Subject: Self-driving cat toy for next year

Hello,

We mould small plastic parts and run our own board-assembly line. We want a palm-sized, rechargeable two-wheel-drive car that roams the floor by itself with a feather lure bobbing above it, for cats left alone indoors. We plan 200,000 a year at a unit cost of 6 US dollars or less. Our toolroom builds moulds that open in one line, with simple side cores at most. Assembly is by hand, and we have no plastic welding.

Without its lure and whatever carries that, the car must fit 85 x 75 x 50 mm (length, width, height). Complete, it must fit 105 x 75 x 95 mm, loose feathers aside, and weigh no more than 110 g. The lure weighs about 1 g.

On hard floors it should reach 0.6 m/s, turn on the spot and turn away from walls. If a cat tips it over, it must get back up. One press starts five minutes of play, after which it stops. It runs on a single 3.7 V lithium cell at about 1 W, for one hour of play per charge. It charges at 5 V from any USB-C lead with a plug body up to 12.35 x 6.5 mm, and must show that it is charging. It should also listen for our 2.4 GHz handset.

Homes are hard on these toys. Someone will lean on the roof with 200 N. A cat will hold the car down and pull the lure with 20 N; no solid piece may break, though the lure's support may come off whole. Hair gets everywhere, so the owner must be able to clear it from the wheels without tools, and change a chewed lure by hand.

Please send us a layout and the reasons behind it.

Regards,
Product manager

# The design

## What the floor, the cat and the knee ask

I budget 95 g, or 0.93 N. With the centre of mass about 10 mm ahead of the axle and a nose support 46.5 mm ahead, the drive wheels carry 78%. At a friction of 0.8, a 36 mm wheel slips at 0.93 × 0.78 / 2 × 0.8 × 18 = 5 mN·m. More running torque than that is wasted.

Leaning on the middle of the roof's width gives three cases:

- Over the axle, each wheel takes 100 N.
- At mid-length, 16.5 mm ahead of the axle, the nose takes 200 × 16.5 / 46.5 = 71 N.
- Where the roof starts to fall, 30 mm ahead, the nose takes 200 × 30 / 46.5 = 129 N.

## Where two motors fit

| Choice | Taken | Alternative | Why it loses |
|---|---|---|---|
| Steering | One motor per rear wheel | One drive motor and a steered nose | At 30° lock the radius is 46.5 / tan 30° = 81 mm, so it cannot turn on the spot |
| Motors | Crosswise, one above the other | End to end | Can 15 mm, then 25.7 mm from its face to the wheel's outside: 2 × 40.7 = 81 mm wide, limit 75 |
| Reduction | Three stages | Two stages | A 63-tooth output gear of module 0.4 with room and wall reaches 14.5 mm below the axle; the belly leaves 13.5 mm |
| Nose | Fixed roller | Swivelling castor | With 4 mm trail it sweeps a 17 mm circle; the fork is 9.6 mm wide. Its pivot also collects hair |

The motors sit 14.8 mm ahead of the axle and 6.6 mm above and below it. Their flats face each other across 3.2 mm. One moulded case holds both, with a gear train down each side. The left train is the right one turned over. Cost decides this: the two trains share every piece, while a left train with its own layout would need at least a second cover mould.

## From motor to tyre

The gears are 9:30, 10:34 and 10:35, together 39.7:1.

- **Speed:** 15,000 rpm at the motor gives 378 rpm at the wheel, so π × 0.036 × 378 / 60 = 0.71 m/s.
- **Torque:** the motor stalls at 0.77 mN·m behind its bridge. At 70% efficiency the wheel gets 0.77 × 39.7 × 0.7 = 21 mN·m, four times what slips the tyre.
- **Teeth:** the output gear's pitch radius is 7 mm, so a stall puts 3 N on a tooth. With a form factor of 0.3, that is 3 / (2 × 0.4 × 0.3) = 12.5 MPa.

PA6 and acetal gears alternate, so no mesh runs a plastic against itself.

The 3 mm wheel shaft runs in the case and in the cover's nose, which ends 3.8 mm inboard of mid-tread. Under 100 N it bends at 100 × 3.8 / 2.65 = 143 MPa at the nose's end, and at up to about 220 MPa in mid-bearing. The headed steel yields at about 550 MPa. The cover's bore sees about 132 N on 12 mm², or 11 MPa.

The cover's two pegs must take those 132 N alone, as its two screws sit in 2 mm holes and share the load only by friction. Pegs of 1.7 mm, 7.1 mm ahead of the axle and 18.6 mm apart, would each bear 66 N upward and 132 × 7.1 / 18.6 = 50 N lengthwise, together 83 N, and shear at 37 MPa, which is past ABS's limit. So the pegs are 2.6 mm thick and stand 10 mm straight above and below the axle, where the load does not twist the cover. Each bears 66 N and shears at 66 / 5.31 = 12 MPa, and the case keeps its wall beside the motors.

## A wheel that comes off by hand

A flat on the shaft drives the hub. A sprung arm drops its barb 0.45 mm into a groove at the shaft's outer end, outboard of the tread, where the groove does not weaken the loaded length. A 45° ramp lets it go at an estimated 15 N. A collar on the side panel overlaps the hub's boss by 1.3 mm to slow hair; there is no true seal.

## Nose, lure and getting up again

The roller is 9 mm across and skids sideways in turns. That takes about 0.2 N × 0.3 × 46.5 = 3 mN·m, while the tyres can give 2 × 0.29 × 24.8 = 14 mN·m. A pin pressed into the fork would keep the owner from clearing hair here. So the fork's ears have snap slots, open toward the floor, and the roller grips its pin: with a fingernail over the roller's front both pull out as one, and the pin cannot slide out sideways. Under 71 N, the pin presses on the ears at 71 / (2 × 1.18 × 1.15) = 26 MPa. Under 129 N that becomes 48 MPa, past ABS's yield of about 45 MPa, so the ears must be made thicker and the pin longer to match, or the fork of a stronger plastic.

Each slot's mouth is 0.2 mm narrower than the pin. Its front lip is an arm 1.05 mm thick and 4.2 mm long, which strains 1.5 × 1.05 × 0.2 / 4.2² = 1.8% and presses with 2300 × 1.18 × 1.05³ × 0.2 / (4 × 4.2³) = 2.1 N. With friction, I estimate that the two slots let go at 4 N. The car's weight pushes the pin home, but the slots' grip has to be tested against a cat's claws.

The lure hangs from a flexible wand plugged into the tail. Overturned, the car rests on the wand instead of its back, and a burst of torque should tip it over. At rest the wand carries about a quarter of the weight; with the burst I allow 0.4 N. As a free column 48 mm long and 3.4 mm thick, in TPU of 60 MPa modulus, it buckles at π² × 60 × 6.56 / (4 × 48²) = 0.42 N. A softer grade would fold, and as the load comes at a slant, even this one has to be tested. If it folds, the rod must be thicker.

A ring joins the lure to the wand's loop. Its two ends are pins in the feather holder, so both legs carry a pull. At 20 N the ring bends at about 0.318 × 20 × 5.3 / 1.19 = 28 MPa. A hand can spread it.

## Seeing, charging and wiring

An infrared emitter and receiver look out through the black cap, separated by a baffle. I estimate that they see 80 to 150 mm. Stopping from 0.71 m/s takes about 0.71² / (2 × 0.8 × 0.78 × 9.81) = 0.04 m.

The cell holds 0.3 Ah × 3.7 V = 1.1 Wh. Each bridge limits its motor to 0.42 A, so the cell gives 0.9 A at most, against its rated 1.5 A.

The charging port is 13 × 7.2 mm, about 0.3 mm clear all round the largest plug body. A tethered flap closes it. A light pipe carries the lamps' glow to a 0.7 mm skin in the roof. The antenna that listens for the handset sits at the board's nose.

The cell, motor and sensor leads end in three plug sizes, and none fits another's socket. No lead crosses a moving joint.

## Materials and processes

At 200,000 a year every plastic piece earns its own mould and is moulded in its colour. That asks for draft and cored posts. Only the roller fork and the feather holder need side cores.

| Pieces | Material | Process |
|---|---|---|
| Shells, panels, button, hubs, hub caps, roller fork, baffle | ABS | Injection moulded |
| Gear case, covers, motor caps | ABS | Injection moulded |
| Sensor cap, light pipe | PC | Injection moulded, polished cavity |
| Motor pinions, second gears, lure ring, feather holder | PA6 | Injection moulded |
| First and output gears, roller | Acetal | Injection moulded |
| Tyres, charging flap | Silicone | Pressed |
| Wand, tail trim | TPU | Moulded; trim moulded over the wand |
| Wheel shafts | 23MnB4 steel | Headed, knurl rolled, flat and groove ground, plated |
| Boards | FR4 | Etched, placed, reflowed |
| Button pad, cell tape | EPDM, foam | Die-cut |

Motors, cell, connectors, switch, pins, screws and feathers are bought.

## Assembly and service

1. Press the pinions on the motors, and the motors and their caps into the case.
2. Add pins, gears and shafts, and screw on the covers.
3. Hook the flap's strap onto the left panel, then press both side panels onto the covers.
4. Press the pin into the roller and snap both into the roller fork. Fit the fork to the lower shell, then lower the drive in.
5. Set the button in its bore, then fit the main board and sensor.
6. Connect the motor and sensor plugs, tape the cell down and plug it in last.
7. Bond the sensor cap and press the light pipe into the roof, then close it with four screws from below.
8. Push on the wheels, plug in the wand and hang the lure.

The same four screws give access to the cell.

## Check against the brief

| Target | Verdict |
|---|---|
| 85 × 75 × 50 mm without lure | Met: 74 × 67 × 44 |
| 105 × 75 × 95 mm complete | Met: 93 × 67 × 84 |
| 110 g, with a 1 g lure | Not shown yet: 95 g is a budget; the pieces' masses must be added up and the car weighed |
| 0.6 m/s | Met: 0.71 m/s by calculation |
| Turn on the spot | Met; turns are timed, not measured, so headings drift |
| Turn away from walls | To be tested, above all on dark furniture |
| Get up when overturned | To be tested, from its side as well as its back; the least certain function |
| One press, five minutes | To be tested with the firmware |
| 3.7 V, 1 W, one hour | Met: 1.1 h with a new cell |
| USB-C plug body, 5 V from any lead | Body met: 13 × 7.2 mm port for 12.35 × 6.5 mm. Charging from a C-to-C lead isn't shown: the board needs 5.1 kΩ from each CC pin to ground |
| Charging light, handset | To be tested |
| 200 N on the roof | Missed near the nose: fork ears at 48 MPa against about 45, to be strengthened. Over the axle and centred, met by calculation for the shaft (220 of 550 MPa) and cover pegs (12 of about 25 MPa in shear); off centre one wheel takes more, which must be worked out. The rest of the cover fixing and the shells are to be tested |
| 20 N on the lure | Ring 28 MPa; whole chain to be tested |
| Hair cleared without tools | Met: drive wheels and nose roller pull out by hand, the roller at about 4 N by calculation; its grip against claws is to be tested |
| Lure changed by hand | Met in layout; the force to spread the ring is to be tested |
| Moulds in one line, no welding | Met: side cores on two pieces; screws, snaps, presses and glue |
| 200,000 a year | Met by the processes chosen |
| 6 US dollars | Not costed; shared gear trains, bare motors and in-house moulding serve it, but bought parts, moulding and hand assembly must be priced before release |

The hub's arm and the roller fork's lips strain about 2% each time a wheel or the roller comes off, so repeated removal needs a life test.

design.py (build123d, millimetres) builds the pieces and their assembly, and ends with product, the parts list, where each made piece names the folder of its shop programs. Its other words: bodies: what moves as one, the first standing still; joins: how the copies of a body hold; joints: a tree, each at 0 in the pose drawn; holds_by: the pair that keeps a setting, or hand, or load; flexible: thin and springy; stops: copies that meet at the end of a range; couples: gears, screws, belts and cables; followers: pushed along until they touch; rolls: how it runs on the floor; cables: drawn only; order: each copy with the way it comes from, and how far; show: about six seconds of the product at work; slack: loose by nature, but captive; along: threaded on before the wire is fixed; limbs: a latch, tab or flap that bends as part of its piece; yearly: how many are made in a year; spec: the ratings, loads, sizes and flows of such a product; drives: what moves each axis; tools: tool points with their payload. Part 1 of 2:

FILE: design.py
"""Two-wheel cat teaser car. x is forward, y to the car's left; the origin lies on the floor under the drive axle."""

import math
from functools import cache

from build123d import *


# ---- Hull: a capsule. Fullness 2 is an ellipse, 4 is nearly square.
NOSE, TAIL = 53.5, -20.5
BELLY, WAIST, ROOF = 2.5, 21.5, 44  # the shells part at the waist
HALF_WIDTH = 20.5
NOSE_ROOT, TAIL_ROOT = 30, -1  # roof and belly are straight between these
NOSE_FULLNESS, TAIL_FULLNESS, ROOF_FULLNESS, BELLY_FULLNESS = 2.4, 3, 2.8, 4.2  # across the car
BROW_FULLNESS, RUMP_FULLNESS = 2.3, 2.5  # along the car
STATIONS = (0, 0.24, 0.47, 0.68, 0.84, 0.935, 0.98, 0.996)  # of the half width
WALL, LAPPED_WALL, THIN_WALL = 1.5, 2, 1.2  # cap; shells and panels; inner pieces
LAP, LAP_OUTER, LAP_INNER, BOND_LINE = 1.2, 0.95, 1.05, 0.03  # half-lap seams: length, and depth of their two faces
SEAM, PRESS, LEAD_IN = 0.1, 0.04, 0.3  # PRESS: how much a moulded seat is under size
DRAFT, FINE_DRAFT, LEAST_DRAFT = 1, 0.6, 0.55

# ---- Grey band, cap, button and flap
BAND_R, BAND_TAIL_Z = 12.4, 20.5  # the band narrows to a strip round the tail
CAP_REAR, CAP_FOOT, CAP_HALF_WIDTH, CAP_FOOT_R, CAP_REAR_R = 26.5, 22.8, 14, 6, 4
BUTTON_X, BUTTON_D, BUTTON_FACE, BUTTON_CROWN, BUTTON_RING_D = 31.6, 14, 20.2, 0.5, 8
BUTTON_SEAT, BUTTON_FLANGE_D, BUTTON_FLANGE, BUTTON_STEM_D, BUTTON_PLAY = 17.8, 15.6, 0.9, 2.4, 0.15
BUTTON_FREE, BUTTON_STROKE, BUTTON_STOP_BORE, BUTTON_STOP_D = 0.1, 0.7, 5.8, 7.8  # idle and whole stroke; a sleeve ends it on the board's edge
BUTTON_PAD_D, BUTTON_PAD_T = 3, 1.5  # rubber of 12 N/mm takes the stroke past the click, so that the switch bears 7 N at most
FLAP_X, FLAP_L, FLAP_H, SCOOP, SCOOP_R = 31.3, 18.2, 12.4, 1.5, 4.2  # the scoop lets a nail in at the flap's front end
FLAP_FLOOR, FLAP_BACK, FLAP_HINGE_X, FLAP_OPEN, LIP_RELIEF = 17.7, 16.7, 24.4, 125, 0.7
TETHER_W, TETHER_T, TETHER_X, TETHER_PEG_D = 5.4, 1.5, 18.8, 1.8  # a strap whose eye lies on a peg behind the panel
PORT_X, PORT_L, PORT_H, PORT_R, FLAP_GRIP = 32.8, 13, 7.2, 1.5, 0.2  # clear for a USB-C plug's body of 12.35 x 6.5
LIGHT_AT, LIGHT_FOOT, LIGHT_SKIN, LIGHT_WALL = (25.3, 13.3), 22, 0.7, 1  # a well holds the light pipe under a thin spot in the roof
PIPE_D, PIPE_GRIP, PIPE_TOP, PIPE_FLANGE_D, PIPE_FLANGE = 3, 2, 39.1, 4.4, 1
PANEL_PEG_X, PANEL_PEG_D, PANEL_PEG_L, PANEL_BOSS_D = 13.2, 2, 1.9, 4.2  # each panel is pressed on a peg of its gear cover

# ---- Screws for plastics: 1.7 mm inside, 2 mm through the shells
SCREW_D, SHORT_SCREW, MIDDLE_SCREW, BOARD_SCREW_L, SHELL_SCREW_D, LONG_SCREW = 1.7, 5, 6, 10, 2, 20
SCREW_HEADS = {SCREW_D: (3.2, 1.4), SHELL_SCREW_D: (3.8, 1.65)}  # across, high
PILOT_D, CLEAR_D, BOSS_D = 1.35, 2, 3.8
POST_D, SHELL_CLEAR_D, WELL_D = 4, 2.3, 4.1
POST_HOLE, BOSS_HOLE = (2.5, 30.5, 1.7, ROOF), (2.1, 15, 1.4, 0)  # stepped: the mouth, the step's height, the pilot hole, and the height that it runs toward
FRONT_SCREW_X, REAR_SCREW_X, SHELL_SCREW_Y = 25.6, -12.7, 5.8
BOARD_SCREW_X, BOARD_SCREW_Y = 43.5, 9.5
FRONT_SCREWS = [(FRONT_SCREW_X, s * SHELL_SCREW_Y) for s in (-1, 1)]
REAR_SCREWS = [(REAR_SCREW_X, s * SHELL_SCREW_Y) for s in (-1, 1)]
BOARD_SCREWS = [(BOARD_SCREW_X, s * BOARD_SCREW_Y) for s in (-1, 1)]
RIB, ROOF_RIBS, ROOF_RIB_REACH, ROOF_RIB_FOOT = 1.1, (2, 15), 15.9, 32.5
FLOOR_RIBS, FLOOR_RIB_REACH, FLOOR_RIB_TOP = (20, 30), 16.2, 10

# ---- Wheels; heights are measured outward from the car's middle plane
WHEEL_R, WHEEL_INSIDE, WHEEL_OUTSIDE = 18, 21.3, 33.5
TREAD_FROM, TREAD_TO, SHOULDER_R, SHOULDER = 24, 25.6, 17.2, 27.6
CENTRE_R, CENTRE_CROWN, DOME_SAG = 7, 0.3, 0.8
FLUTES, FLUTE_R, FLUTE_DEPTH, FLUTE_SWEEP, FLUTE_AT = 24, 5, 0.15, 35, 0.12  # round the tyre's shoulder; the last is a share of the dome's arc
RIM_R, RIM_FROM, RIM_TO, LIP_R, TYRE_WALL, STRETCH = 16, 22.9, 26.2, 13.8, 1.9, 0.022  # the tyre is made this share under size
KEYS, KEY_R, SPOKES, SPOKE_ROOT, HUB_BOSS_D, HUB_FROM, HUB_PLAY = 6, 0.7, 6, 27.5, 5.8, 21.5, 0.05
HUB_PLATE, HUB_SEAT, HUB_LAND, HUB_LAND_R = 31.1, 32, 32.3, 5.5  # the hub's cap sits on this land
ARM_T, ARM_W, ARM_ROOT, ARM_GAP = 1.3, 4.6, 23.5, 0.95  # the wheel's catch
BARB, BARB_W, BARB_CREST, BARB_ON, BARB_OFF = 0.45, 2, (29.9, 30.2), 30, 45  # its ramps, in degrees
COLLAR_D, COLLAR_BORE, COLLAR_TO = 10, 8, 22.8  # keeps hair off the shaft
AXLE_Z = WHEEL_R

# ---- Drive, 39.7 : 1, in the frame of one train: x forward, y up from the axle, z outward
FINE_MODULE, MODULE, SHIFT, BACKLASH, TIP_RELIEF, PRESSURE_ANGLE = 0.3, 0.4, 0.4, 0.04, 0.1, 20
CLOSER = 0.03  # the centres stand this much closer, as load pushes the gears apart on their pins
MOTOR_TEETH, FIRST_TEETH, PINION_TEETH, SECOND_TEETH, OUTPUT_TEETH = 9, 30, 10, 34, 35
SECOND_ANGLE, FIRST_ANGLE, MOTOR_ANGLE = -5, 14.5, 117  # the motor's pinion passes the second gear's wheel by 0.6
CASE_FACE, PAD, END_PLAY, COVER_INSIDE = 9.9, 0.3, 0.15, 15.3
GEARS_FROM, GEARS_TO = CASE_FACE + PAD + END_PLAY, COVER_INSIDE - PAD - END_PLAY
FACE_WIDTH, FINE_FACE_WIDTH, GEAR_BORE, PAD_D, GEAR_HUB_D = 2, 1.6, 1.6, 3, 4.4
PINION_FROM, PINION_L, PINION_BORE = 12.3, 2.5, 0.99
OUTPUT_HUB_D, OUTPUT_HUB_TO, OUTPUT_BORE = 6, 15.9, 2.97
PIN_D, KNURL_SEAT_D, GEAR_PIN_L, GEAR_PIN_FROM = 1.5, 1.49, 8, 8.4
SHAFT_D, SHAFT_FROM, SHAFT_L, SHAFT_FLAT, FLAT_FROM, SHAFT_CHAMFER, BEARING_BORE = 3, 0.7, 31, 2.5, 23.7, 0.3, 3.1
JOURNAL_D, THRUST_D, THRUST_TO = 2.9, 4.2, 16.8  # the gear slips over the journal and stops at the thrust collar, which sets the end play
GROOVE_D, GROOVE_FROM, GROOVE_TO = SHAFT_D - 2 * BARB, 29, 30.7  # at the shaft's end, outboard of the tread, where nothing bends it
BEARING_D, BEARING_SHOULDER_D, BEARING_SHOULDER, BEARING_TO = 5.4, 8.6, 18, 21
MOTOR_D, MOTOR_FLATS, MOTOR_L, MOTOR_CAP, MOTOR_FACE = 12, 10, 15, 1.5, 7.8  # N20 can
MOTOR_PLAY, POCKET_DRAFT, CRUSH_X, CRUSH_R, CRUSH_L = 0.08, 0.8, 2.2, 0.6, 2.5  # round the can; ribs that grip its flats
LID_T, LID_PLAY, LID_SEAT_D, LEAD_WAY_W, LEAD_WAY_H = 1, 0.45, 5, 2.6, 0.9  # the motor cap, and the leads' way out under its tongue
MOTOR_BOSS_D, MOTOR_BOSS, MOTOR_SHAFT_D, MOTOR_SHAFT_L, TAB_X, TAB_L = 4, 0.8, 1, 7, 4.5, 1.4
REAR_BOSS_D, REAR_BOSS = 3, 0.6
CASE_REAR, CASE_FRONT, CASE_TOP, CASE_CORNER_R, CORING_TO = -2.6, 22.2, 13, 4.5, 7.1
GEAR_ROOM, CORE_HOLES, CORE_HOLE_D = 0.5, [(11.5, 0), (20.1, 0), (7.1, 9.3), (7.1, -9.3)], 1.5
COVER_SCREW, PEG, PEG_D, PEG_L = (4.4, 10.3), (0, 10), 2.6, 1.8  # pegs straight above and below the axle, so that its load does not twist the cover
LUG_REACH, LUG_HALF_WIDTH = 2.7, 8.8

# ---- Boards, cell and sensor
BOARD_T, BOARD_Z, BOARD_HALF_WIDTH = 1, 18.9, 15.3
BOARD_TONGUE, BOARD_TONGUE_Y, BOARD_REAR, BOARD_SHOULDER, BOARD_FRONT, BOARD_FRONT_Y = 22.7, 8.9, 24, 42.5, 50.4, 5.5
LEAD_NOTCH_X, LEAD_NOTCH_Y, BOARD_HOLE_D = 27.2, -10.8, 2
BOARD_TOP, LUG_Z = BOARD_Z + BOARD_T, BOARD_Z - THIN_WALL
USB_W, USB_H, USB_L, USB_MOUTH = 8.94, 3.2, 6.8, 15.9  # USB Type-C receptacle, opening 8.34 x 2.56
SWITCH_W, SWITCH_H, SWITCH_L, SWITCH_FACE, PLUNGER_W, PLUNGER_H, PLUNGER_OUT, SWITCH_TRAVEL = 4.5, 3.3, 2.6, 14.4, 2, 1.2, 0.8, 0.2
SWITCH_PEG_X, SWITCH_PEG_IN, SWITCH_PEG_D, SWITCH_PEG_L, SWITCH_HOLE_D = 2.125, 1.2, 0.6, 0.5, 0.9
SWITCH_PEGS = [(BUTTON_X + s * SWITCH_PEG_X, SWITCH_PEG_IN - SWITCH_FACE) for s in (-1, 1)]
# Three sizes of wire-to-board plug, so that none fits another's socket: place, poles, pitch, the socket's width, length and height, mated height, amperes
PLUGS = {
    "Cell": ((31, 3.6), 3, 2, 4.5, 7.9, 6, 8, 2),  # JST PH
    "Motor": ((30.6, -6.6), 4, 1.25, 3.2, 6.75, 4.2, 5.7, 1),  # Molex PicoBlade
    "Sensor": ((25.1, 0), 4, 1, 2.9, 6, 4.25, 6.3, 1),  # JST SH
}
SOCKET_FLOOR, SOCKET_WALL, LEAD_D = 1.2, 0.5, 0.8
CELL_T, CELL_W, CELL_L, CELL_BOARD_L, CELL_X, TAPE_T, TAPE_L, TAPE_W = 6, 20, 31.5, 4.5, 5.9, 1, 22, 16  # cell 602030
EYE_Z, EYE_Y, EYE_D, BAFFLE_REAR, BAFFLE_L, LEG_Y, FOOT_Y = 28, 4.3, 5, 40.8, 5.6, 6.7, 11.6
FIN_REACH, FIN_BROW = 50.9, 49.8  # a fin runs up to the cap, so that the receiver is blind to its reflection
SENSOR_W, SENSOR_BELOW, SENSOR_ABOVE, SENSOR_PADS, SENSOR_PITCH, SENSOR_PEG, SENSOR_PEG_D = 15, 3.8, 6.4, 4.7, 2, (1.8, -2.4), 1

# ---- Nose roller
ROLLER_X, ROLLER_R, ROLLER_W, ROLLER_END_R = 46.5, 4.5, 6.6, 3.1
FORK_GAP, FORK_W, FORK_REAR, FORK_FRONT, FORK_UNDER, EAR_R, ROLLER_PIN_L = 7, 9.6, 41.2, 50.4, 9.5, 1.9, 9.5
FORK_SCREW_X, FORK_BOSS_TOP = 45.3, 14.3
SNAP_MOUTH, SNAP_SLIT, SNAP_TOP = 1.3, (0.4, 1), 8.2  # the ears' slots for the roller's pin; a slit frees their front lip
FORK_TOP = FORK_UNDER + THIN_WALL

# ---- Wand, tail trim and tassel
SLOT_W, SLOT_H, SLOT_DEPTH, JAW_W, JAW_REAR, DETENT_X, DETENT = 4, 6, 8, 6.6, -17.2, -15.9, 0.3
KEY_W, KEY_H, PLUG_WINDOW = 6.4, 1.6, (4.6, 2.2)  # a flange at the plug's foot keys it; a window lets it give at the notches
SLOT_Z = AXLE_Z + CASE_TOP - THIN_WALL - SLOT_H / 2
FOOT_W, FOOT_BACK, FOOT_TOP, FOOT_HEEL, FOOT_NECK, GUSSET_Z = 5, -32, 37, 18, 4.8, 32.5
ROD_X, ROD_D, ROD_L, LEAN, SLEEVE_D, SLEEVE_L = -29.7, 3.4, 27.5, 10.5, 5.2, 12
ROD_COLLAR_D, ROD_COLLAR = 4.4, 1.6
LOOP_R, LOOP_WIRE, LOOP_RISE = 5.5, 2.7, 2.5
TRIM_ROWS = [(15, 1.4, 1.2), (16.5, 4.8, 2.9), (20, 7.4, 4), (24, 7.2, 4), (28.5, 4.8, 3.3), (32.5, 2, 2.3), (37, 0.8, 1.2)]  # height, reach, half width
TONGUE_EDGE = [(0, FOOT_HEEL), (3.6, FOOT_HEEL), (4.8, 20), (4.8, 24.5), (2.6, 28.5), (0, 31.5)]  # reach, height
TONGUE_W, TONGUE_HOLE_D, TONGUE_HOLES = 2.4, 2.2, [(2.1, 20.7), (2.1, 24.6)]  # the trim is moulded through these
RING_R, RING_WIRE, HANG, TASSEL_ANGLE = 5.3, 2.3, 20, 35
RING_PIN_AT, RING_PIN_D, RING_GAP = 9.5, 2, 2.8  # the ring's ends are pins that reach into the ferrule
FERRULE_D, FERRULE_FROM, FERRULE_TO, FERRULE_BORE, FERRULE_DEPTH = 6, 7.2, 16.4, 4, 4.9
# Each tuft: its share of the bore across, and its feathers (bearing, angle from plumb, twist, length, spread)
TUFTS = {
    "mint": ((-2, -0.6), [(-69, 44, 6, 41, 15), (-51, 50, -6, 41, 15), (-61, 51, 4, 31, 20), (-88, 39, -20, 27, 14)]),
    "lilac": ((-0.6, 0.5), [(-33, 56, 5, 39, 15)]),
    "pink": ((0.5, 2), [(-15, 61, -6, 39, 15), (3, 62, 6, 35, 15), (24, 61, 10, 33, 17), (-5, 67, 0, 27, 18)]),
}
BARBS, QUILL_W, VANE_T = 4, 1.2, 0.3

BASE = (Align.CENTER, Align.CENTER, Align.MIN)
TOP = (Align.CENTER, Align.CENTER, Align.MAX)
FAR = 80  # beyond every piece


def polar(origin, distance, angle):
    return (origin[0] + distance * math.cos(math.radians(angle)), origin[1] + distance * math.sin(math.radians(angle)))


SECOND_AT = polar((0, 0), MODULE * (PINION_TEETH + OUTPUT_TEETH) / 2 - CLOSER, SECOND_ANGLE)
FIRST_AT = polar(SECOND_AT, MODULE * (PINION_TEETH + SECOND_TEETH) / 2 - CLOSER, FIRST_ANGLE)
MOTOR_AT = polar(FIRST_AT, FINE_MODULE * (MOTOR_TEETH + FIRST_TEETH) / 2 - CLOSER, MOTOR_ANGLE)
MOTOR_REAR, COVER_OUTSIDE = MOTOR_FACE - MOTOR_L, COVER_INSIDE + THIN_WALL
BUTTON_TIP = SWITCH_FACE + PLUNGER_OUT + BUTTON_FREE + BUTTON_PAD_T - BUTTON_SEAT
COVER_SCREWS = [(COVER_SCREW[0], s * COVER_SCREW[1]) for s in (-1, 1)]
PEGS = [(PEG[0], s * PEG[1]) for s in (-1, 1)]
SLEEVE_TOP = polar((ROD_X, FOOT_TOP), ROD_L + SLEEVE_L, 90 - LEAN)
LOOP_AT = polar(polar(SLEEVE_TOP, LOOP_RISE, 90 - LEAN), LOOP_R, -LEAN)
HANG_AT = polar(LOOP_AT, LOOP_R - (LOOP_WIRE + RING_WIRE) / 2 - 0.25, -HANG)
FERRULE_MOUTH = polar(HANG_AT, FERRULE_TO, TASSEL_ANGLE - 90)


# ================================================================ shared bodies
def bulge(share, fullness):
    """How much of its full size a superellipse keeps at that share of its other half axis."""
    return (1 - abs(share) ** fullness) ** (1 / fullness)


def hull_section(share, inset):
    """The side outline of the hull at that share of its half width."""
    nose = (NOSE - NOSE_ROOT - inset) * bulge(share, NOSE_FULLNESS)
    tail = (TAIL - TAIL_ROOT + inset) * bulge(share, TAIL_FULLNESS)
    roof = (ROOF - WAIST - inset) * bulge(share, ROOF_FULLNESS)
    belly = (BELLY - WAIST + inset) * bulge(share, BELLY_FULLNESS)

    def end(root, reach, fullness):
        for angle in range(-90, 91, 18):
            c, s = math.cos(math.radians(angle)), math.sin(math.radians(angle))
            r = (abs(c) ** fullness + abs(s) ** fullness) ** (-1 / fullness)
            yield root + reach * r * c, WAIST + (roof if s > 0 else belly) * r * abs(s)

    front, rear = list(end(NOSE_ROOT, nose, BROW_FULLNESS)), list(end(TAIL_ROOT, tail, RUMP_FULLNESS))[::-1]
    straight = [TAIL_ROOT + (NOSE_ROOT - TAIL_ROOT) * k / 6 for k in range(1, 6)]
    keel, crown = [(x, WAIST + belly) for x in straight], [(x, WAIST + roof) for x in straight[::-1]]
    points = [Vector(x, share * (HALF_WIDTH - inset), z) for x, z in (*keel[2:], *front, *crown, *rear, *keel[:2])]
    return Wire([Edge.make_spline(points, periodic=True, parameters=list(range(len(points) + 1)))])


@cache
def hull(inset=0):
    """The skin as one solid, lofted from flank to flank; with inset, the same shape that much smaller all round."""
    return Solid.make_loft([hull_section(share, inset) for share in (*(-s for s in STATIONS[:0:-1]), *STATIONS)])


def tail_at(z):
    """x of the tail's skin on the middle plane."""
    return TAIL_ROOT + (TAIL - TAIL_ROOT) * bulge((z - WAIST) / (ROOF - WAIST), RUMP_FULLNESS)


def block(x0, x1, y0, y1, z0, z1):
    return Solid.make_box(x1 - x0, y1 - y0, z1 - z0, Plane((x0, y0, z0)))


def post(at, d, z0, z1, draft=FINE_DRAFT):
    """A round post along z, d across at z0, that widens by its draft toward z1."""
    grow = abs(z1 - z0) * math.tan(math.radians(draft))
    return Solid.make_cone(d / 2, d / 2 + grow, abs(z1 - z0), Plane((*at, z0), x_dir=(1, 0, 0), z_dir=(0, 0, z1 - z0)))


def drafted(x0, x1, y0, y1, z0, z1, draft=FINE_DRAFT):
    """A block of that size at z0, which widens by its draft toward z1."""
    grow = abs(z1 - z0) * math.tan(math.radians(draft))
    rings = [Wire.make_polygon([(x0 - g, y0 - g, z), (x1 + g, y0 - g, z), (x1 + g, y1 + g, z), (x0 - g, y1 + g, z)]) for g, z in ((0, z0), (grow, z1))]
    return Solid.make_loft(rings, ruled=True)


def turned_over(shape):
    """The same feature for the other gear train."""
    return shape.rotate(Axis.X, 180)


@cache
def band(grow=0):
    """The grey band's outline, drawn across the car with draft toward both flanks."""
    def outline(y, more):
        r, rear, ledge = BAND_R + more, TAIL - 5, BAND_TAIL_Z - more
        step = (TAIL_ROOT - math.sqrt(r ** 2 - (WAIST - ledge) ** 2), y, ledge)
        bend = polar((TAIL_ROOT, WAIST), r, 225)
        return Wire([
            Edge.make_line((rear, y, WAIST + r), (NOSE_ROOT, y, WAIST + r)),
            Edge.make_three_point_arc((NOSE_ROOT, y, WAIST + r), (NOSE_ROOT + r, y, WAIST), (NOSE_ROOT, y, WAIST - r)),
            Edge.make_line((NOSE_ROOT, y, WAIST - r), (TAIL_ROOT, y, WAIST - r)),
            Edge.make_three_point_arc((TAIL_ROOT, y, WAIST - r), (bend[0], y, bend[1]), step),
            Edge.make_line(step, (rear, y, ledge)),
            Edge.make_line((rear, y, ledge), (rear, y, WAIST + r))])

    slope = math.tan(math.radians(FINE_DRAFT))
    return Solid.make_loft([outline(y, grow + (HALF_WIDTH - abs(y)) * slope) for y in (-FAR / 2, 0, FAR / 2)], ruled=True)


@cache
def cap_outline(inset=0):
    """The room that the cap's edge bounds, open upward and forward."""
    half, foot = CAP_HALF_WIDTH - inset, CAP_FOOT + inset
    top = half + (ROOF + 10 - foot) * math.tan(math.radians(DRAFT))
    with BuildPart() as room:
        with BuildSketch(Plane.YZ.offset(CAP_REAR + inset)) as front:
            Polygon((-half, foot), (half, foot), (top, ROOF + 10), (-top, ROOF + 10), align=None)
            fillet(front.vertices().group_by(Axis.Y)[0], CAP_FOOT_R - inset)
        extrude(amount=NOSE - CAP_REAR + 5)
        fillet(room.faces().sort_by(Axis.X)[0].edges().sort_by(Axis.Z)[:-1], CAP_REAR_R - inset)
    return room.part


# ================================================================ skin
def floor_screw_wells(more=0):
    """Counterbores of the four shell screws, open to the belly."""
    return [post(at, WELL_D + 2 * more, LUG_Z - THIN_WALL + more, 0) for at in FRONT_SCREWS + REAR_SCREWS]


def cored(at, mouth, step_z, pilot, toward):
    """A screw's hole that cores its post right up to the roof, or down to the floor, so that the skin does not sink."""
    return post(at, mouth, BOARD_Z, step_z, -FINE_DRAFT).fuse(post(at, pilot, step_z, toward, -FINE_DRAFT) & hull(LAPPED_WALL - SEAM))


def fork_recess(more=0):
    """The roller fork's pocket under the chin, with the socket for its boss."""
    play = 2 * SEAM + more
    return [drafted(FORK_REAR - play, NOSE + 2, -FORK_W / 2 - play, FORK_W / 2 + play, FORK_TOP + more, 0),
            post((FORK_SCREW_X, 0), BOSS_D + 2 * play, FORK_BOSS_TOP + more, FORK_TOP - 1)]


@cache
def make_upper_shell():
    pocket = CELL_W / 2 + 0.7
    with BuildPart() as inside:
        add([post(at, POST_D, BOARD_TOP, ROOF, LEAST_DRAFT) for at in FRONT_SCREWS])
        add([post(at, POST_D, BOARD_Z, ROOF, LEAST_DRAFT) for at in REAR_SCREWS])
        # ribs: the cell's pocket on one side, a backing for the panels on the other
        add([drafted(x - RIB / 2, x + RIB / 2, *sorted((s * pocket, s * ROOF_RIB_REACH)), ROOF_RIB_FOOT, ROOF) for x in ROOF_RIBS for s in (-1, 1)])
        add(post(LIGHT_AT, PIPE_D + 2 * LIGHT_WALL, LIGHT_FOOT, ROOF))
        add(hull(WALL), mode=Mode.INTERSECT)
    with BuildPart() as shell:
        add(hull() & block(-FAR, FAR, -FAR, FAR, WAIST, FAR))
        add(hull(LAP_INNER) & block(NOSE_ROOT + BAND_R - 2, FAR, -FAR, FAR, WAIST - LAP, WAIST + 1))  # lip under the nose seam
        add(hull(LAPPED_WALL), mode=Mode.SUBTRACT)
        add(band(SEAM), mode=Mode.SUBTRACT)
        add(hull(LAP_OUTER) & band(LAP + SEAM), mode=Mode.SUBTRACT)  # groove for the panels' flanges
        add(cap_outline() - hull(LAP_INNER + BOND_LINE), mode=Mode.SUBTRACT)  # the cap's ledge
        add(cap_outline(LAP), mode=Mode.SUBTRACT)
        add(inside.part)
        add(post(LIGHT_AT, PIPE_D - PRESS, LIGHT_FOOT + PIPE_GRIP, ROOF, -LEAST_DRAFT) & hull(LIGHT_SKIN), mode=Mode.SUBTRACT)
        with Locations((*LIGHT_AT, LIGHT_FOOT)):
            Cylinder((PIPE_D - PRESS) / 2, PIPE_GRIP, align=BASE, mode=Mode.SUBTRACT)
            Cone(PIPE_D / 2 + LEAD_IN, PIPE_D / 2 - LEAD_IN, 2 * LEAD_IN, align=BASE, mode=Mode.SUBTRACT)
        add([cored(at, *POST_HOLE) for at in FRONT_SCREWS + REAR_SCREWS], mode=Mode.SUBTRACT)
    return shell.part


@cache
def make_light_pipe():
    """z = 0 on the well's foot. Only its root touches the well, so that the light stays in it."""
    with BuildPart() as pipe:
        Cylinder(PIPE_FLANGE_D / 2, PIPE_FLANGE, align=TOP)
        Cylinder(PIPE_D / 2, PIPE_GRIP, align=BASE)
        add(post((0, 0), PIPE_D - 2 * PRESS, PIPE_GRIP, PIPE_TOP - LIGHT_FOOT, -DRAFT))
    return pipe.part


@cache
def make_lower_shell():
    with BuildPart() as inside:
        add(floor_screw_wells(THIN_WALL))
        add([post(at, BOSS_D, BOARD_Z, 0) for at in BOARD_SCREWS])
        add(fork_recess(THIN_WALL))
        add([drafted(x - RIB / 2, x + RIB / 2, *sorted((s * (FLOOR_RIB_REACH - 4), s * FLOOR_RIB_REACH)), FLOOR_RIB_TOP, 0) for x in FLOOR_RIBS for s in (-1, 1)])
        add(hull(LAP_INNER), mode=Mode.INTERSECT)
    with BuildPart() as shell:
        add(hull() & block(-FAR, FAR, -FAR, FAR, 0, WAIST))
        add(hull(LAPPED_WALL), mode=Mode.SUBTRACT)
        add(band(SEAM), mode=Mode.SUBTRACT)
        add(hull(LAP_OUTER) & seam_groove(), mode=Mode.SUBTRACT)
        add(inside.part)
        add(floor_screw_wells() + fork_recess(), mode=Mode.SUBTRACT)
        with Locations(*[(*at, LUG_Z) for at in FRONT_SCREWS + REAR_SCREWS]):
            Cylinder(SHELL_CLEAR_D / 2, 2 * THIN_WALL, align=TOP, mode=Mode.SUBTRACT)
        with Locations((FORK_SCREW_X, 0, FORK_BOSS_TOP)):
            Cylinder(CLEAR_D / 2, 2 * THIN_WALL, align=BASE, mode=Mode.SUBTRACT)
        add([cored(at, *BOSS_HOLE) for at in BOARD_SCREWS], mode=Mode.SUBTRACT)
    return shell.part


@cache
def seam_groove(more=0):
    """What the lower shell's rim gives up to the panels' flanges and the upper shell's lip."""
    return band(LAP + SEAM + more).fuse(block(NOSE_ROOT, FAR, -HALF_WIDTH - 5, HALF_WIDTH + 5, WAIST - LAP - SEAM - more, WAIST + 5))


@cache
def make_cap():
    with BuildPart() as cap:
        add((hull() & cap_outline(SEAM)) - hull(LAP_INNER))  # rim, bonded to the ledge
        add((hull(LAP_OUTER) & cap_outline(LAP + SEAM)) - hull(WALL))
    return cap.part


def flank(side, y):
    """A plane that looks outward from that flank (1 left, -1 right), with its origin over the axle at the waist."""
    return Plane((0, side * y, WAIST), x_dir=(1, 0, 0), z_dir=(0, side, 0))


def wand_slot(more):
    """An inverted T through the tail, so that the wand goes in one way up only."""
    floor = SLOT_Z - SLOT_H / 2 - more
    return [block(-FAR, TAIL + 5, -w / 2 - more, w / 2 + more, floor, floor + h + 2 * more) for w, h in ((SLOT_W, SLOT_H), (KEY_W, KEY_H))]


@cache
def panel(side):
    """One half of the grey band, with its flange, the wand's slot, the axle's collar and the boss that is pressed on the gear cover's peg."""
    axle = (0, side * (WAIST - AXLE_Z))
    with BuildPart() as seat:
        with BuildSketch(flank(side, BEARING_SHOULDER + END_PLAY)):
            with Locations(axle):
                Circle(BEARING_SHOULDER_D / 2)
        extrude(amount=1.2)
    with BuildPart() as half:
        add(hull() & band())
        add(hull(LAP_INNER) & band(LAP))
        add(hull(LAPPED_WALL), mode=Mode.SUBTRACT)
        add(block(-FAR, FAR, *sorted((0, side * FAR)), 0, FAR), mode=Mode.INTERSECT)
        add(seat.part)
        with Locations(flank(side, COVER_OUTSIDE) * Pos(PANEL_PEG_X, axle[1])):
            Cylinder(PANEL_BOSS_D / 2, PANEL_PEG_L + 1, align=BASE)
            Cylinder((PANEL_PEG_D - PRESS) / 2, PANEL_PEG_L + SEAM / 2, align=BASE, mode=Mode.SUBTRACT)
        with BuildSketch(flank(side, HALF_WIDTH - 1)):
            with Locations(axle):
                Circle(COLLAR_D / 2)
                Circle(COLLAR_BORE / 2, mode=Mode.SUBTRACT)
        extrude(amount=COLLAR_TO - HALF_WIDTH + 1)
        with BuildSketch(flank(side, 0)):
            with Locations(axle):
                Circle(BEARING_D / 2 + SEAM)
        extrude(amount=FAR, mode=Mode.SUBTRACT)
        add(wand_slot(SEAM / 2), mode=Mode.SUBTRACT)
    return half.part


@cache
def make_right_panel():
    with BuildPart() as guide:
        with BuildSketch(flank(-1, BUTTON_SEAT)):
            with Locations((BUTTON_X, 0)):
                Circle(BUTTON_D / 2 + BUTTON_PLAY + WALL)
        extrude(amount=5)
        add(hull(LAP_INNER), mode=Mode.INTERSECT)
    with BuildPart() as right:
        add(panel(-1))
        add(guide.part)
        with BuildSketch(flank(-1, BUTTON_SEAT)):  # seat for the button's flange
            with Locations((BUTTON_X, 0)):
                Circle(BUTTON_FLANGE_D / 2 + 0.3)
        extrude(amount=-5, mode=Mode.SUBTRACT)
        with BuildSketch(flank(-1, 0)):
            with Locations((BUTTON_X, 0)):
                Circle(BUTTON_D / 2 + BUTTON_PLAY)
        extrude(amount=FAR, mode=Mode.SUBTRACT)
    return right.part


def nail_scoop(more=0):
    """A dish at the flap's front end, down to the floor of its recess."""
    centre = FLAP_X + FLAP_L / 2 + SCOOP / 2 - SCOOP_R
    return Solid.make_cone(SCOOP_R + more, SCOOP_R + more + 2 * SCOOP, 3 * SCOOP, flank(1, FLAP_FLOOR).shift_origin((centre, FLAP_FLOOR, WAIST))) & block(centre, FAR, 0, FAR, 0, FAR)


def tether_way(more=0):
    """The channel through which the flap's strap passes behind the panel."""
    half = TETHER_W / 2 + SEAM + more
    return block(TETHER_X - half, FLAP_HINGE_X - 0.5 + more, 0, HALF_WIDTH - LAPPED_WALL - SEAM + more, WAIST - half, WAIST + half)


@cache
def make_left_panel():
    with BuildPart() as pad:
        with BuildSketch(flank(1, FLAP_BACK)):
            with Locations((FLAP_X + SCOOP / 4, 0)):
                SlotOverall(FLAP_L + 2 * THIN_WALL + SCOOP / 2, FLAP_H + 2 * THIN_WALL)
        extrude(amount=5)
        add(hull(LAP_INNER), mode=Mode.INTERSECT)
    with BuildPart() as left:
        add(panel(1))
        add(pad.part)
        with BuildSketch(flank(1, FLAP_FLOOR)):
            with Locations((FLAP_X, 0)):
                SlotOverall(FLAP_L + 2 * SEAM, FLAP_H + 2 * SEAM)
        extrude(amount=5, mode=Mode.SUBTRACT)
        add([nail_scoop(), tether_way()], mode=Mode.SUBTRACT)
        with BuildSketch(flank(1, 0)):
            with Locations((PORT_X, 0)):
                RectangleRounded(PORT_L, PORT_H, PORT_R)
        extrude(amount=FAR, mode=Mode.SUBTRACT)
        with Locations(flank(1, FLAP_BACK) * Pos(TETHER_X, 0)):  # the gear cover lies over its end, and shuts the eye in
            Cylinder(TETHER_PEG_D / 2, LAPPED_WALL, align=BASE)
    return left.part


@cache
def make_charging_flap():
    root, strap = FLAP_HINGE_X - 0.5 - SEAM, HALF_WIDTH - LAPPED_WALL - SEAM
    with BuildPart() as flap:
        with BuildSketch(flank(1, FLAP_FLOOR)):
            with Locations((FLAP_X, 0)):
                SlotOverall(FLAP_L, FLAP_H)
        extrude(amount=5)
        add(hull(), mode=Mode.INTERSECT)
        add(block(PORT_X + PORT_L / 2 + FLAP_GRIP, FAR, 0, FLAP_FLOOR + LIP_RELIEF, 0, FAR), mode=Mode.SUBTRACT)  # the nail goes under this lip
        with BuildSketch(flank(1, FLAP_FLOOR)):  # a rim that grips in the port
            with Locations((PORT_X, 0)):
                RectangleRounded(PORT_L + 2 * FLAP_GRIP, PORT_H + 2 * FLAP_GRIP, PORT_R + FLAP_GRIP)
                RectangleRounded(PORT_L - 2 * THIN_WALL, PORT_H - 2 * THIN_WALL, PORT_R - THIN_WALL / 2, mode=Mode.SUBTRACT)
        extrude(amount=FLAP_BACK - FLAP_FLOOR)
        with BuildSketch(flank(1, strap)):  # the tether
            with Locations((TETHER_X, 0)):
                Rectangle(root - TETHER_X, TETHER_W, align=(Align.MIN, Align.CENTER))
                Circle(TETHER_W / 2)
                Circle(TETHER_PEG_D / 2, mode=Mode.SUBTRACT)
        extrude(amount=-TETHER_T)
        with Locations(flank(1, FLAP_FLOOR) * Pos(FLAP_HINGE_X, 0)):  # thinned to bend
            Box(1, FLAP_H + 1, 1.6, align=BASE, mode=Mode.SUBTRACT)
    return flap.part


@cache
def make_button():
    """z = 0 on the flange's seat, +z outward."""
    r, face, stop = BUTTON_D / 2, BUTTON_FACE - BUTTON_SEAT, BOARD_HALF_WIDTH + BUTTON_STROKE - BUTTON_SEAT
    with BuildPart() as button:
        with BuildSketch(Plane.XZ):
            with BuildLine():
                Polyline((r - 0.4, face), (r, face - 0.4), (r, 0), (BUTTON_FLANGE_D / 2, 0), (BUTTON_FLANGE_D / 2, -BUTTON_FLANGE), (r - 1, -BUTTON_FLANGE), (r - 1.1, face - 1.1),
                         (BUTTON_STOP_D / 2 + 0.05, face - 1), (BUTTON_STOP_D / 2, stop), (BUTTON_STOP_BORE / 2, stop), (BUTTON_STOP_BORE / 2 - 0.05, face - 0.9),
                         (BUTTON_STEM_D / 2 + 0.1, face - 0.8), (BUTTON_STEM_D / 2, BUTTON_TIP), (0, BUTTON_TIP), (0, face + BUTTON_CROWN))
                TangentArc((0, face + BUTTON_CROWN), (r - 0.4, face), tangent=(1, 0))
            make_face()
            with Locations((BUTTON_RING_D / 2, face + BUTTON_CROWN + 0.15)):
                Circle(0.55, mode=Mode.SUBTRACT)
        revolve(axis=Axis.Z)
    return button.part


@cache
def make_button_pad():
    with BuildPart() as pad:
        Cylinder(BUTTON_PAD_D / 2, BUTTON_PAD_T, align=BASE)
    return pad.part


# ================================================================ wheels and roller
def keys():
    """Ridges on the hub's rim that keep the tyre from creeping."""
    return [post(polar((0, 0), RIM_R - 0.2, 360 * k / KEYS), 2 * KEY_R, RIM_FROM, RIM_TO, -DRAFT) for k in range(KEYS)]


def dome(a, b, sag):
    """Three points of an arc from a to b that bulges outward by sag."""
    chord = Vector(*b) - Vector(*a)
    middle = Vector(*a) + chord / 2 + Vector(chord.Y, -chord.X).normalized() * sag
    return a, (middle.X, middle.Y), b


def flutes():
    """Shallow scallops that sweep across the tyre's shoulder."""
    arc = Edge.make_three_point_arc(*[(r, 0, z) for r, z in dome((SHOULDER_R, SHOULDER), (CENTRE_R, WHEEL_OUTSIDE - CENTRE_CROWN), DOME_SAG)])
    at, along = arc @ FLUTE_AT, arc % FLUTE_AT
    out = Vector(0, 1, 0).cross(along)
    along = along.rotate(Axis((0, 0, 0), out), FLUTE_SWEEP)
    cutter = Solid.make_cylinder(FLUTE_R, 3 * FLUTE_R, Plane(at + out * (FLUTE_R - FLUTE_DEPTH) - along * 1.5 * FLUTE_R, x_dir=out, z_dir=along))
    return [cutter.rotate(Axis.Z, 360 * k / FLUTES) for k in range(FLUTES)]


@cache
def make_tyre():
    face, rim, eye = WHEEL_OUTSIDE - CENTRE_CROWN, RIM_R * (1 - STRETCH), CENTRE_R * (1 - STRETCH)
    with BuildPart() as tyre:
        with BuildSketch(Plane.XZ):
            with BuildLine():
                Polyline((rim, RIM_TO), (rim, RIM_FROM), (LIP_R, RIM_FROM), (LIP_R, WHEEL_INSIDE), (WHEEL_R - TREAD_FROM + WHEEL_INSIDE, WHEEL_INSIDE))
                TangentArc((WHEEL_R - TREAD_FROM + WHEEL_INSIDE, WHEEL_INSIDE), (WHEEL_R, TREAD_FROM), tangent=(1, 0))
                Line((WHEEL_R, TREAD_FROM), (WHEEL_R, TREAD_TO))
                TangentArc((WHEEL_R, TREAD_TO), (SHOULDER_R, SHOULDER), tangent=(0, 1))
                ThreePointArc(dome((SHOULDER_R, SHOULDER), (CENTRE_R, face), DOME_SAG))
                Polyline((CENTRE_R, face), (eye, face - 0.2), (eye, face - TYRE_WALL))
                ThreePointArc(dome((rim, RIM_TO), (eye, face - TYRE_WALL), DOME_SAG))
            make_face()
        revolve(axis=Axis.Z)
        add(keys(), mode=Mode.SUBTRACT)
        for flute in flutes():
            add(flute, mode=Mode.SUBTRACT)
    return tyre.part


def hub_bore():
    """The shaft's D, and a square way up to the barb, so that the barb is no undercut."""
    bore = SHAFT_D / 2 + HUB_PLAY
    with BuildSketch(Plane.XY.offset(FLAT_FROM + 0.2)) as outline:
        Circle(bore)
        with Locations((bore - SHAFT_D + SHAFT_FLAT, 0)):
            Rectangle(FAR, FAR, align=(Align.MIN, Align.CENTER), mode=Mode.SUBTRACT)
    return [extrude(outline.sketch, amount=WHEEL_OUTSIDE - FLAT_FROM, mode=Mode.PRIVATE), block(-bore, 0, -BARB_W / 2, BARB_W / 2, HUB_FROM, FLAT_FROM)]


def catch_window(more=0):
    """The room round the catch's arm, open toward the hub cap."""
    bore, room = SHAFT_D / 2 + HUB_PLAY, ARM_W / 2 + ARM_GAP + more
    return drafted(-bore - ARM_T - ARM_GAP - more, ARM_GAP - bore + more, -room, room, ARM_ROOT, WHEEL_OUTSIDE)


@cache
def make_hub():
    """A flat on the shaft turns it. A sprung arm's barb drops into the groove at the shaft's end; a pull leans it further in, and it lets go at about 15 N."""
    under, inner, bore = WHEEL_OUTSIDE - CENTRE_CROWN - TYRE_WALL, RIM_R - THIN_WALL, SHAFT_D / 2 + HUB_PLAY
    with BuildPart() as arm:
        add(drafted(-bore - ARM_T, -bore, -ARM_W / 2, ARM_W / 2, ARM_ROOT, HUB_PLATE, -LEAST_DRAFT))
        with BuildSketch(Plane.XZ):
            high, back = bore - GROOVE_D / 2, -bore - 2 * SEAM
            Polygon((back, ARM_ROOT), (-bore, ARM_ROOT), (-bore, BARB_CREST[0] - high / math.tan(math.radians(BARB_ON))), *[(-GROOVE_D / 2, z) for z in BARB_CREST],
                    (back, BARB_CREST[1] + (high + 2 * SEAM) / math.tan(math.radians(BARB_OFF))), align=None)
        extrude(amount=BARB_W / 2, both=True)
    with BuildPart() as hub:
        with BuildSketch(Plane.XZ):
            with BuildLine():
                Polyline((CENTRE_R - THIN_WALL, under - THIN_WALL), (CENTRE_R - WALL, HUB_PLATE), (HUB_BOSS_D / 2 + 0.15, HUB_PLATE), (HUB_BOSS_D / 2, HUB_FROM),
                         (bore + SHAFT_CHAMFER, HUB_FROM), (bore, HUB_FROM + SHAFT_CHAMFER), (bore, FLAT_FROM + 0.2), (0, FLAT_FROM + 0.2),
                         (0, HUB_LAND), (HUB_LAND_R, HUB_LAND), (HUB_LAND_R, HUB_SEAT), (CENTRE_R, HUB_SEAT), (CENTRE_R, under))
                ThreePointArc(dome((RIM_R - 0.05, RIM_TO), (CENTRE_R, under), DOME_SAG))
                Polyline((RIM_R - 0.05, RIM_TO), (RIM_R, RIM_FROM), (inner, RIM_FROM), (inner - 0.1, RIM_TO - 0.6))
                ThreePointArc(dome((inner - 0.1, RIM_TO - 0.6), (CENTRE_R - THIN_WALL, under - THIN_WALL), DOME_SAG))
            make_face()
        revolve(axis=Axis.Z)
        add(keys())
        with BuildSketch(Plane.XZ) as spoke:
            Polygon((HUB_BOSS_D / 2 - 0.5, SPOKE_ROOT), (inner - 1.5, SPOKE_ROOT - 1.5), (inner, SPOKE_ROOT - 1.5), (CENTRE_R + 4, under - 2.2), (CENTRE_R - 0.8, under - 0.5),
                    (CENTRE_R - 0.8, HUB_PLATE + 0.3), (HUB_BOSS_D / 2 - 0.5, HUB_PLATE + 0.3), align=None)
        web = extrude(spoke.sketch, amount=RIB, both=True, mode=Mode.PRIVATE) & drafted(0, FAR, -RIB / 2, RIB / 2, RIM_FROM, WHEEL_OUTSIDE)
        add([web.rotate(Axis.Z, 360 * (k + 0.5) / SPOKES) for k in range(SPOKES)])
        add(block(-bore - ARM_T, -bore, -ARM_W / 2, ARM_W / 2, HUB_FROM, ARM_ROOT))  # the arm's root
        add([catch_window(), *hub_bore()], mode=Mode.SUBTRACT)
        add(arm.part)
    return hub.part


@cache
def make_hub_cap():
    face = WHEEL_OUTSIDE - CENTRE_CROWN
    with BuildPart() as cap:
        with BuildSketch(Plane.XZ):
            with BuildLine():
                TangentArc((0, WHEEL_OUTSIDE), (CENTRE_R - 0.05, face), tangent=(1, 0))
                Polyline((CENTRE_R - 0.05, face), (CENTRE_R, HUB_SEAT), (HUB_LAND_R + SEAM, HUB_SEAT), (HUB_LAND_R + SEAM, HUB_LAND + BOND_LINE), (0, HUB_LAND + BOND_LINE), (0, WHEEL_OUTSIDE))
            make_face()
        revolve(axis=Axis.Z)
    return cap.part


@cache
def make_roller():
    half = ROLLER_W / 2
    with BuildPart() as roller:
        with BuildSketch(Plane.XZ):
            with BuildLine():
                Polyline((ROLLER_END_R, half), (KNURL_SEAT_D / 2 + 0.2, half), (KNURL_SEAT_D / 2, half - 0.2), (KNURL_SEAT_D / 2, 0.2 - half), (KNURL_SEAT_D / 2 + 0.2, -half), (ROLLER_END_R, -half))
                ThreePointArc((ROLLER_END_R, -half), (ROLLER_R, 0), (ROLLER_END_R, half))
            make_face()
        revolve(axis=Axis.Z)
    return roller.part


@cache
def make_roller_fork():
    """The origin lies on the floor under the roller."""
    with BuildPart() as fork:
        with BuildSketch(Plane.XZ):
            Polygon((FORK_REAR - ROLLER_X, FORK_TOP), (FORK_REAR - ROLLER_X + 0.1, ROLLER_R + 1.5), (0, ROLLER_R - 1), (EAR_R, ROLLER_R), (EAR_R + 0.2, FORK_UNDER - 1.2), (FORK_FRONT - ROLLER_X - 0.1, FORK_UNDER), (FORK_FRONT - ROLLER_X, FORK_TOP), align=None)
            with Locations((0, ROLLER_R)):
                Circle(EAR_R)
        extrude(amount=FORK_W, both=True)
        add(drafted(-FAR, FAR, -FORK_W / 2, FORK_W / 2, FORK_TOP, 0, -FINE_DRAFT), mode=Mode.INTERSECT)
        add(drafted(-FAR, FAR, -FORK_GAP / 2, FORK_GAP / 2, FORK_UNDER, 0), mode=Mode.SUBTRACT)
        add(post((FORK_SCREW_X - ROLLER_X, 0), BOSS_D, FORK_BOSS_TOP, FORK_TOP))
        with Locations((FORK_SCREW_X - ROLLER_X, 0, FORK_BOSS_TOP)):
            Cylinder(PILOT_D / 2, FORK_BOSS_TOP, align=TOP, mode=Mode.SUBTRACT)
        with Locations((0, 0, ROLLER_R)):
            Cylinder(GEAR_BORE / 2, 2 * FORK_W, rotation=(90, 0, 0), mode=Mode.SUBTRACT)
        half = SNAP_MOUTH / 2
        with BuildSketch(Plane.XZ):  # snap slots, open toward the floor: the roller and its pin pull out by hand as one
            Polygon((SNAP_SLIT[0], SNAP_TOP), (SNAP_SLIT[0], ROLLER_R), (-half, ROLLER_R), (-half, ROLLER_R - 1.1), (-half - 0.7, ROLLER_R - 2.1),
                    (half + 0.7, ROLLER_R - 2.1), (half, ROLLER_R - 1.1), (half, ROLLER_R), (SNAP_SLIT[1], ROLLER_R), (SNAP_SLIT[1], SNAP_TOP), align=None)
        extrude(amount=FORK_W, both=True, mode=Mode.SUBTRACT)
    return fork.part


# ================================================================ drive
def tip_radius(teeth, module, shift):
    """Only the pinions are topped, as their shifted teeth would be pointed."""
    return module * (teeth / 2 + 1 + shift - (TIP_RELIEF if shift > 0 else 0))


@cache
def toothed(teeth, module, shift):
    """An involute spur gear's face, with a tooth on +x."""
    pressure = math.radians(PRESSURE_ANGLE)
    pitch = module * teeth / 2
    base, root, tip = pitch * math.cos(pressure), pitch - module * (1.25 - shift), tip_radius(teeth, module, shift)
    thickness = module * (math.pi / 2 + 2 * shift * math.tan(pressure)) - BACKLASH

    def half_angle(r):
        roll = math.acos(min(base / r, 1))
        return math.degrees(thickness / (2 * pitch) + math.tan(pressure) - pressure - math.tan(roll) + roll)

    start, edges = max(base, root), []
    radii = (start, start + 0.45 * (tip - start), tip)
    for k in range(teeth):
        at, step = 360 * k / teeth, 360 / teeth
        rise, fall = ([polar((0, 0), r, at + way * half_angle(r)) for r in radii] for way in (-1, 1))
        gap = [polar((0, 0), root, at + a) for a in (half_angle(start), step / 2, step - half_angle(start))]
        edges += [Edge.make_three_point_arc(*rise), Edge.make_line(rise[-1], fall[-1]), Edge.make_three_point_arc(*fall), Edge.make_three_point_arc(*gap)]
        if root < base:
            edges += [Edge.make_line(fall[0], gap[0]), Edge.make_line(gap[-1], polar((0, 0), base, at + step - half_angle(base)))]
    face = Face(Wire(edges))
    return face if face.normal_at().Z > 0 else -face


def tooth_ring(teeth, module, shift, z0, z1):
    return Solid.extrude(toothed(teeth, module, shift).moved(Pos(0, 0, z0)), Vector(0, 0, z1 - z0))


def meshing(angle, teeth, bearing, mate_teeth):
    """How a gear stands that meshes, at that bearing, with one standing at angle."""
    return bearing + 180 + (180 - (angle - bearing) * teeth) / mate_teeth


@cache
def make_pinion():
    with BuildPart() as pinion:
        add(tooth_ring(MOTOR_TEETH, FINE_MODULE, SHIFT, 0, PINION_L))
        Cylinder(PINION_BORE / 2, PINION_L, align=BASE, mode=Mode.SUBTRACT)
    return pinion.part


@cache
def make_first_gear():
    """z = 0 at its inner end, as for all gears."""
    length = GEARS_TO - GEARS_FROM
    with BuildPart() as gear:
        add(tooth_ring(PINION_TEETH, MODULE, SHIFT, 0, length - PAD - FINE_FACE_WIDTH))
        add(tooth_ring(FIRST_TEETH, FINE_MODULE, -SHIFT, length - PAD - FINE_FACE_WIDTH, length - PAD))
        with Locations((0, 0, length)):
            Cylinder(GEAR_HUB_D / 2, PAD, align=TOP)
        Cylinder(GEAR_BORE / 2, length, align=BASE, mode=Mode.SUBTRACT)
    return gear.part


@cache
def make_second_gear():
    length, wheel_r = GEARS_TO - GEARS_FROM, tip_radius(SECOND_TEETH, MODULE, -SHIFT)
    with BuildPart() as gear:
        add(tooth_ring(SECOND_TEETH, MODULE, -SHIFT, 0, FACE_WIDTH))
        add(tooth_ring(PINION_TEETH, MODULE, SHIFT, FACE_WIDTH, length))
        with BuildSketch():  # cored to a web
            Circle(wheel_r - 2)
            Circle(GEAR_HUB_D / 2, mode=Mode.SUBTRACT)
        extrude(amount=FACE_WIDTH / 2, mode=Mode.SUBTRACT)
        Cylinder(GEAR_BORE / 2, length, align=BASE, mode=Mode.SUBTRACT)
    return gear.part


@cache
def make_output_gear():
    length = OUTPUT_HUB_TO - GEARS_TO + FACE_WIDTH
    with BuildPart() as gear:
        add(tooth_ring(OUTPUT_TEETH, MODULE, -SHIFT, 0, FACE_WIDTH))
        with BuildSketch():  # cored to a web
            Circle(tip_radius(OUTPUT_TEETH, MODULE, -SHIFT) - 2)
            Circle(OUTPUT_HUB_D / 2, mode=Mode.SUBTRACT)
        extrude(amount=FACE_WIDTH / 2, mode=Mode.SUBTRACT)
        add(post((0, 0), OUTPUT_HUB_D, length, FACE_WIDTH))
        Cylinder(OUTPUT_BORE / 2, length, align=BASE, mode=Mode.SUBTRACT)
        chamfer(gear.faces().sort_by(Axis.Z)[-1].inner_wires()[0].edges(), SHAFT_CHAMFER)
    return gear.part


def shaft_blank():
    """The shaft's outline as headed: journal, the gear's seat, thrust collar, and the length that carries the wheel."""
    r, journal, end, c, seat = SHAFT_D / 2, JOURNAL_D / 2, SHAFT_FROM + SHAFT_L, SHAFT_CHAMFER, GEARS_TO - FACE_WIDTH
    return [(0, SHAFT_FROM), (journal - c, SHAFT_FROM), (journal, SHAFT_FROM + c), (journal, seat - c), (r, seat), (r, OUTPUT_HUB_TO),
            (THRUST_D / 2, OUTPUT_HUB_TO), (THRUST_D / 2, THRUST_TO), (r, THRUST_TO), (r, end - c), (r - c, end), (0, end)]

@cache
def make_wheel_shaft():
    """z = 0 on the car's middle plane. The knurl under the output gear is drawn smooth."""
    with BuildPart() as shaft:
        with BuildSketch(Plane.XZ):
            Polygon(*shaft_blank(), align=None)
            with Locations((GROOVE_D / 2, GROOVE_FROM)):
                Rectangle(SHAFT_D, GROOVE_TO - GROOVE_FROM, align=Align.MIN, mode=Mode.SUBTRACT)
        revolve(axis=Axis.Z)
        add(block(SHAFT_FLAT - SHAFT_D / 2, FAR, -FAR, FAR, FLAT_FROM, FAR), mode=Mode.SUBTRACT)
    return shaft.part


def can_outline(more=0):
    """The motor can's section: round, with two flats."""
    with BuildSketch() as can:
        Circle(MOTOR_D / 2 + more)
        Rectangle(2 * MOTOR_D, MOTOR_FLATS + 2 * more, mode=Mode.INTERSECT)
    return can.sketch


@cache
def motor_pocket():
    """Closed toward its own gear train. The motor slides in from the far side, between four ribs; the cap's seat and the leads' way are at the mouth."""
    with BuildPart() as pocket:
        with BuildSketch(Plane.XY.offset(-CASE_FACE)):
            with Locations(MOTOR_AT):
                add(can_outline(MOTOR_PLAY + (CASE_FACE + MOTOR_FACE) * math.tan(math.radians(POCKET_DRAFT))))
        extrude(amount=CASE_FACE + MOTOR_FACE, taper=POCKET_DRAFT)
        with Locations((*MOTOR_AT, MOTOR_FACE)):
            with GridLocations(2 * CRUSH_X, MOTOR_FLATS + 2 * CRUSH_R - PRESS, 2, 2):
                Cylinder(CRUSH_R, CRUSH_L, align=TOP, mode=Mode.SUBTRACT)
                with Locations((0, 0, -CRUSH_L)):
                    Cone(CRUSH_R / 2, CRUSH_R, 1, align=TOP, mode=Mode.SUBTRACT)
        with BuildSketch(Plane.XY.offset(LID_T - CASE_FACE)):
            with Locations(MOTOR_AT):
                add(can_outline(LID_PLAY))
        extrude(amount=-LID_T - 1)
        with Locations((*MOTOR_AT, LID_T + LEAD_WAY_H - CASE_FACE)):
            Box(CASE_FRONT, LEAD_WAY_W, LID_T + LEAD_WAY_H + 1, align=(Align.MIN, Align.CENTER, Align.MAX))
    return pocket.part


@cache
def make_motor_cap():
    """z = 0 on the motor's rear face. It centres the rear boss, holds the can down, and walls the terminals off from the other train; its tongue shuts the leads in."""
    top = CASE_FACE + MOTOR_REAR
    with BuildPart() as cap:
        with BuildSketch(Plane.XY.offset(top)):
            add(can_outline(LID_PLAY + PRESS / 2))
            Rectangle(CASE_FRONT - MOTOR_AT[0] - 2 * SEAM, LEAD_WAY_W - SEAM, align=(Align.MIN, Align.CENTER))
        extrude(amount=-LID_T)
        chamfer(cap.faces().sort_by(Axis.Z)[0].edges(), LEAD_IN)
        Cylinder(LID_SEAT_D / 2, top - LID_T, align=BASE)
        Cylinder((REAR_BOSS_D - PRESS) / 2, top - LID_T, align=BASE, mode=Mode.SUBTRACT)
        Cone(REAR_BOSS_D / 2 + LEAD_IN / 2, REAR_BOSS_D / 2 - LEAD_IN / 2, LEAD_IN, align=BASE, mode=Mode.SUBTRACT)
    return cap.part


def both_ways(sketch, half, draft=FINE_DRAFT):
    """A sketch on z = 0 drawn out to both sides, with draft away from that plane."""
    half_body = extrude(sketch, amount=half, dir=(0, 0, 1), taper=draft, mode=Mode.PRIVATE)
    return half_body.fuse(half_body.mirror(Plane.XY))
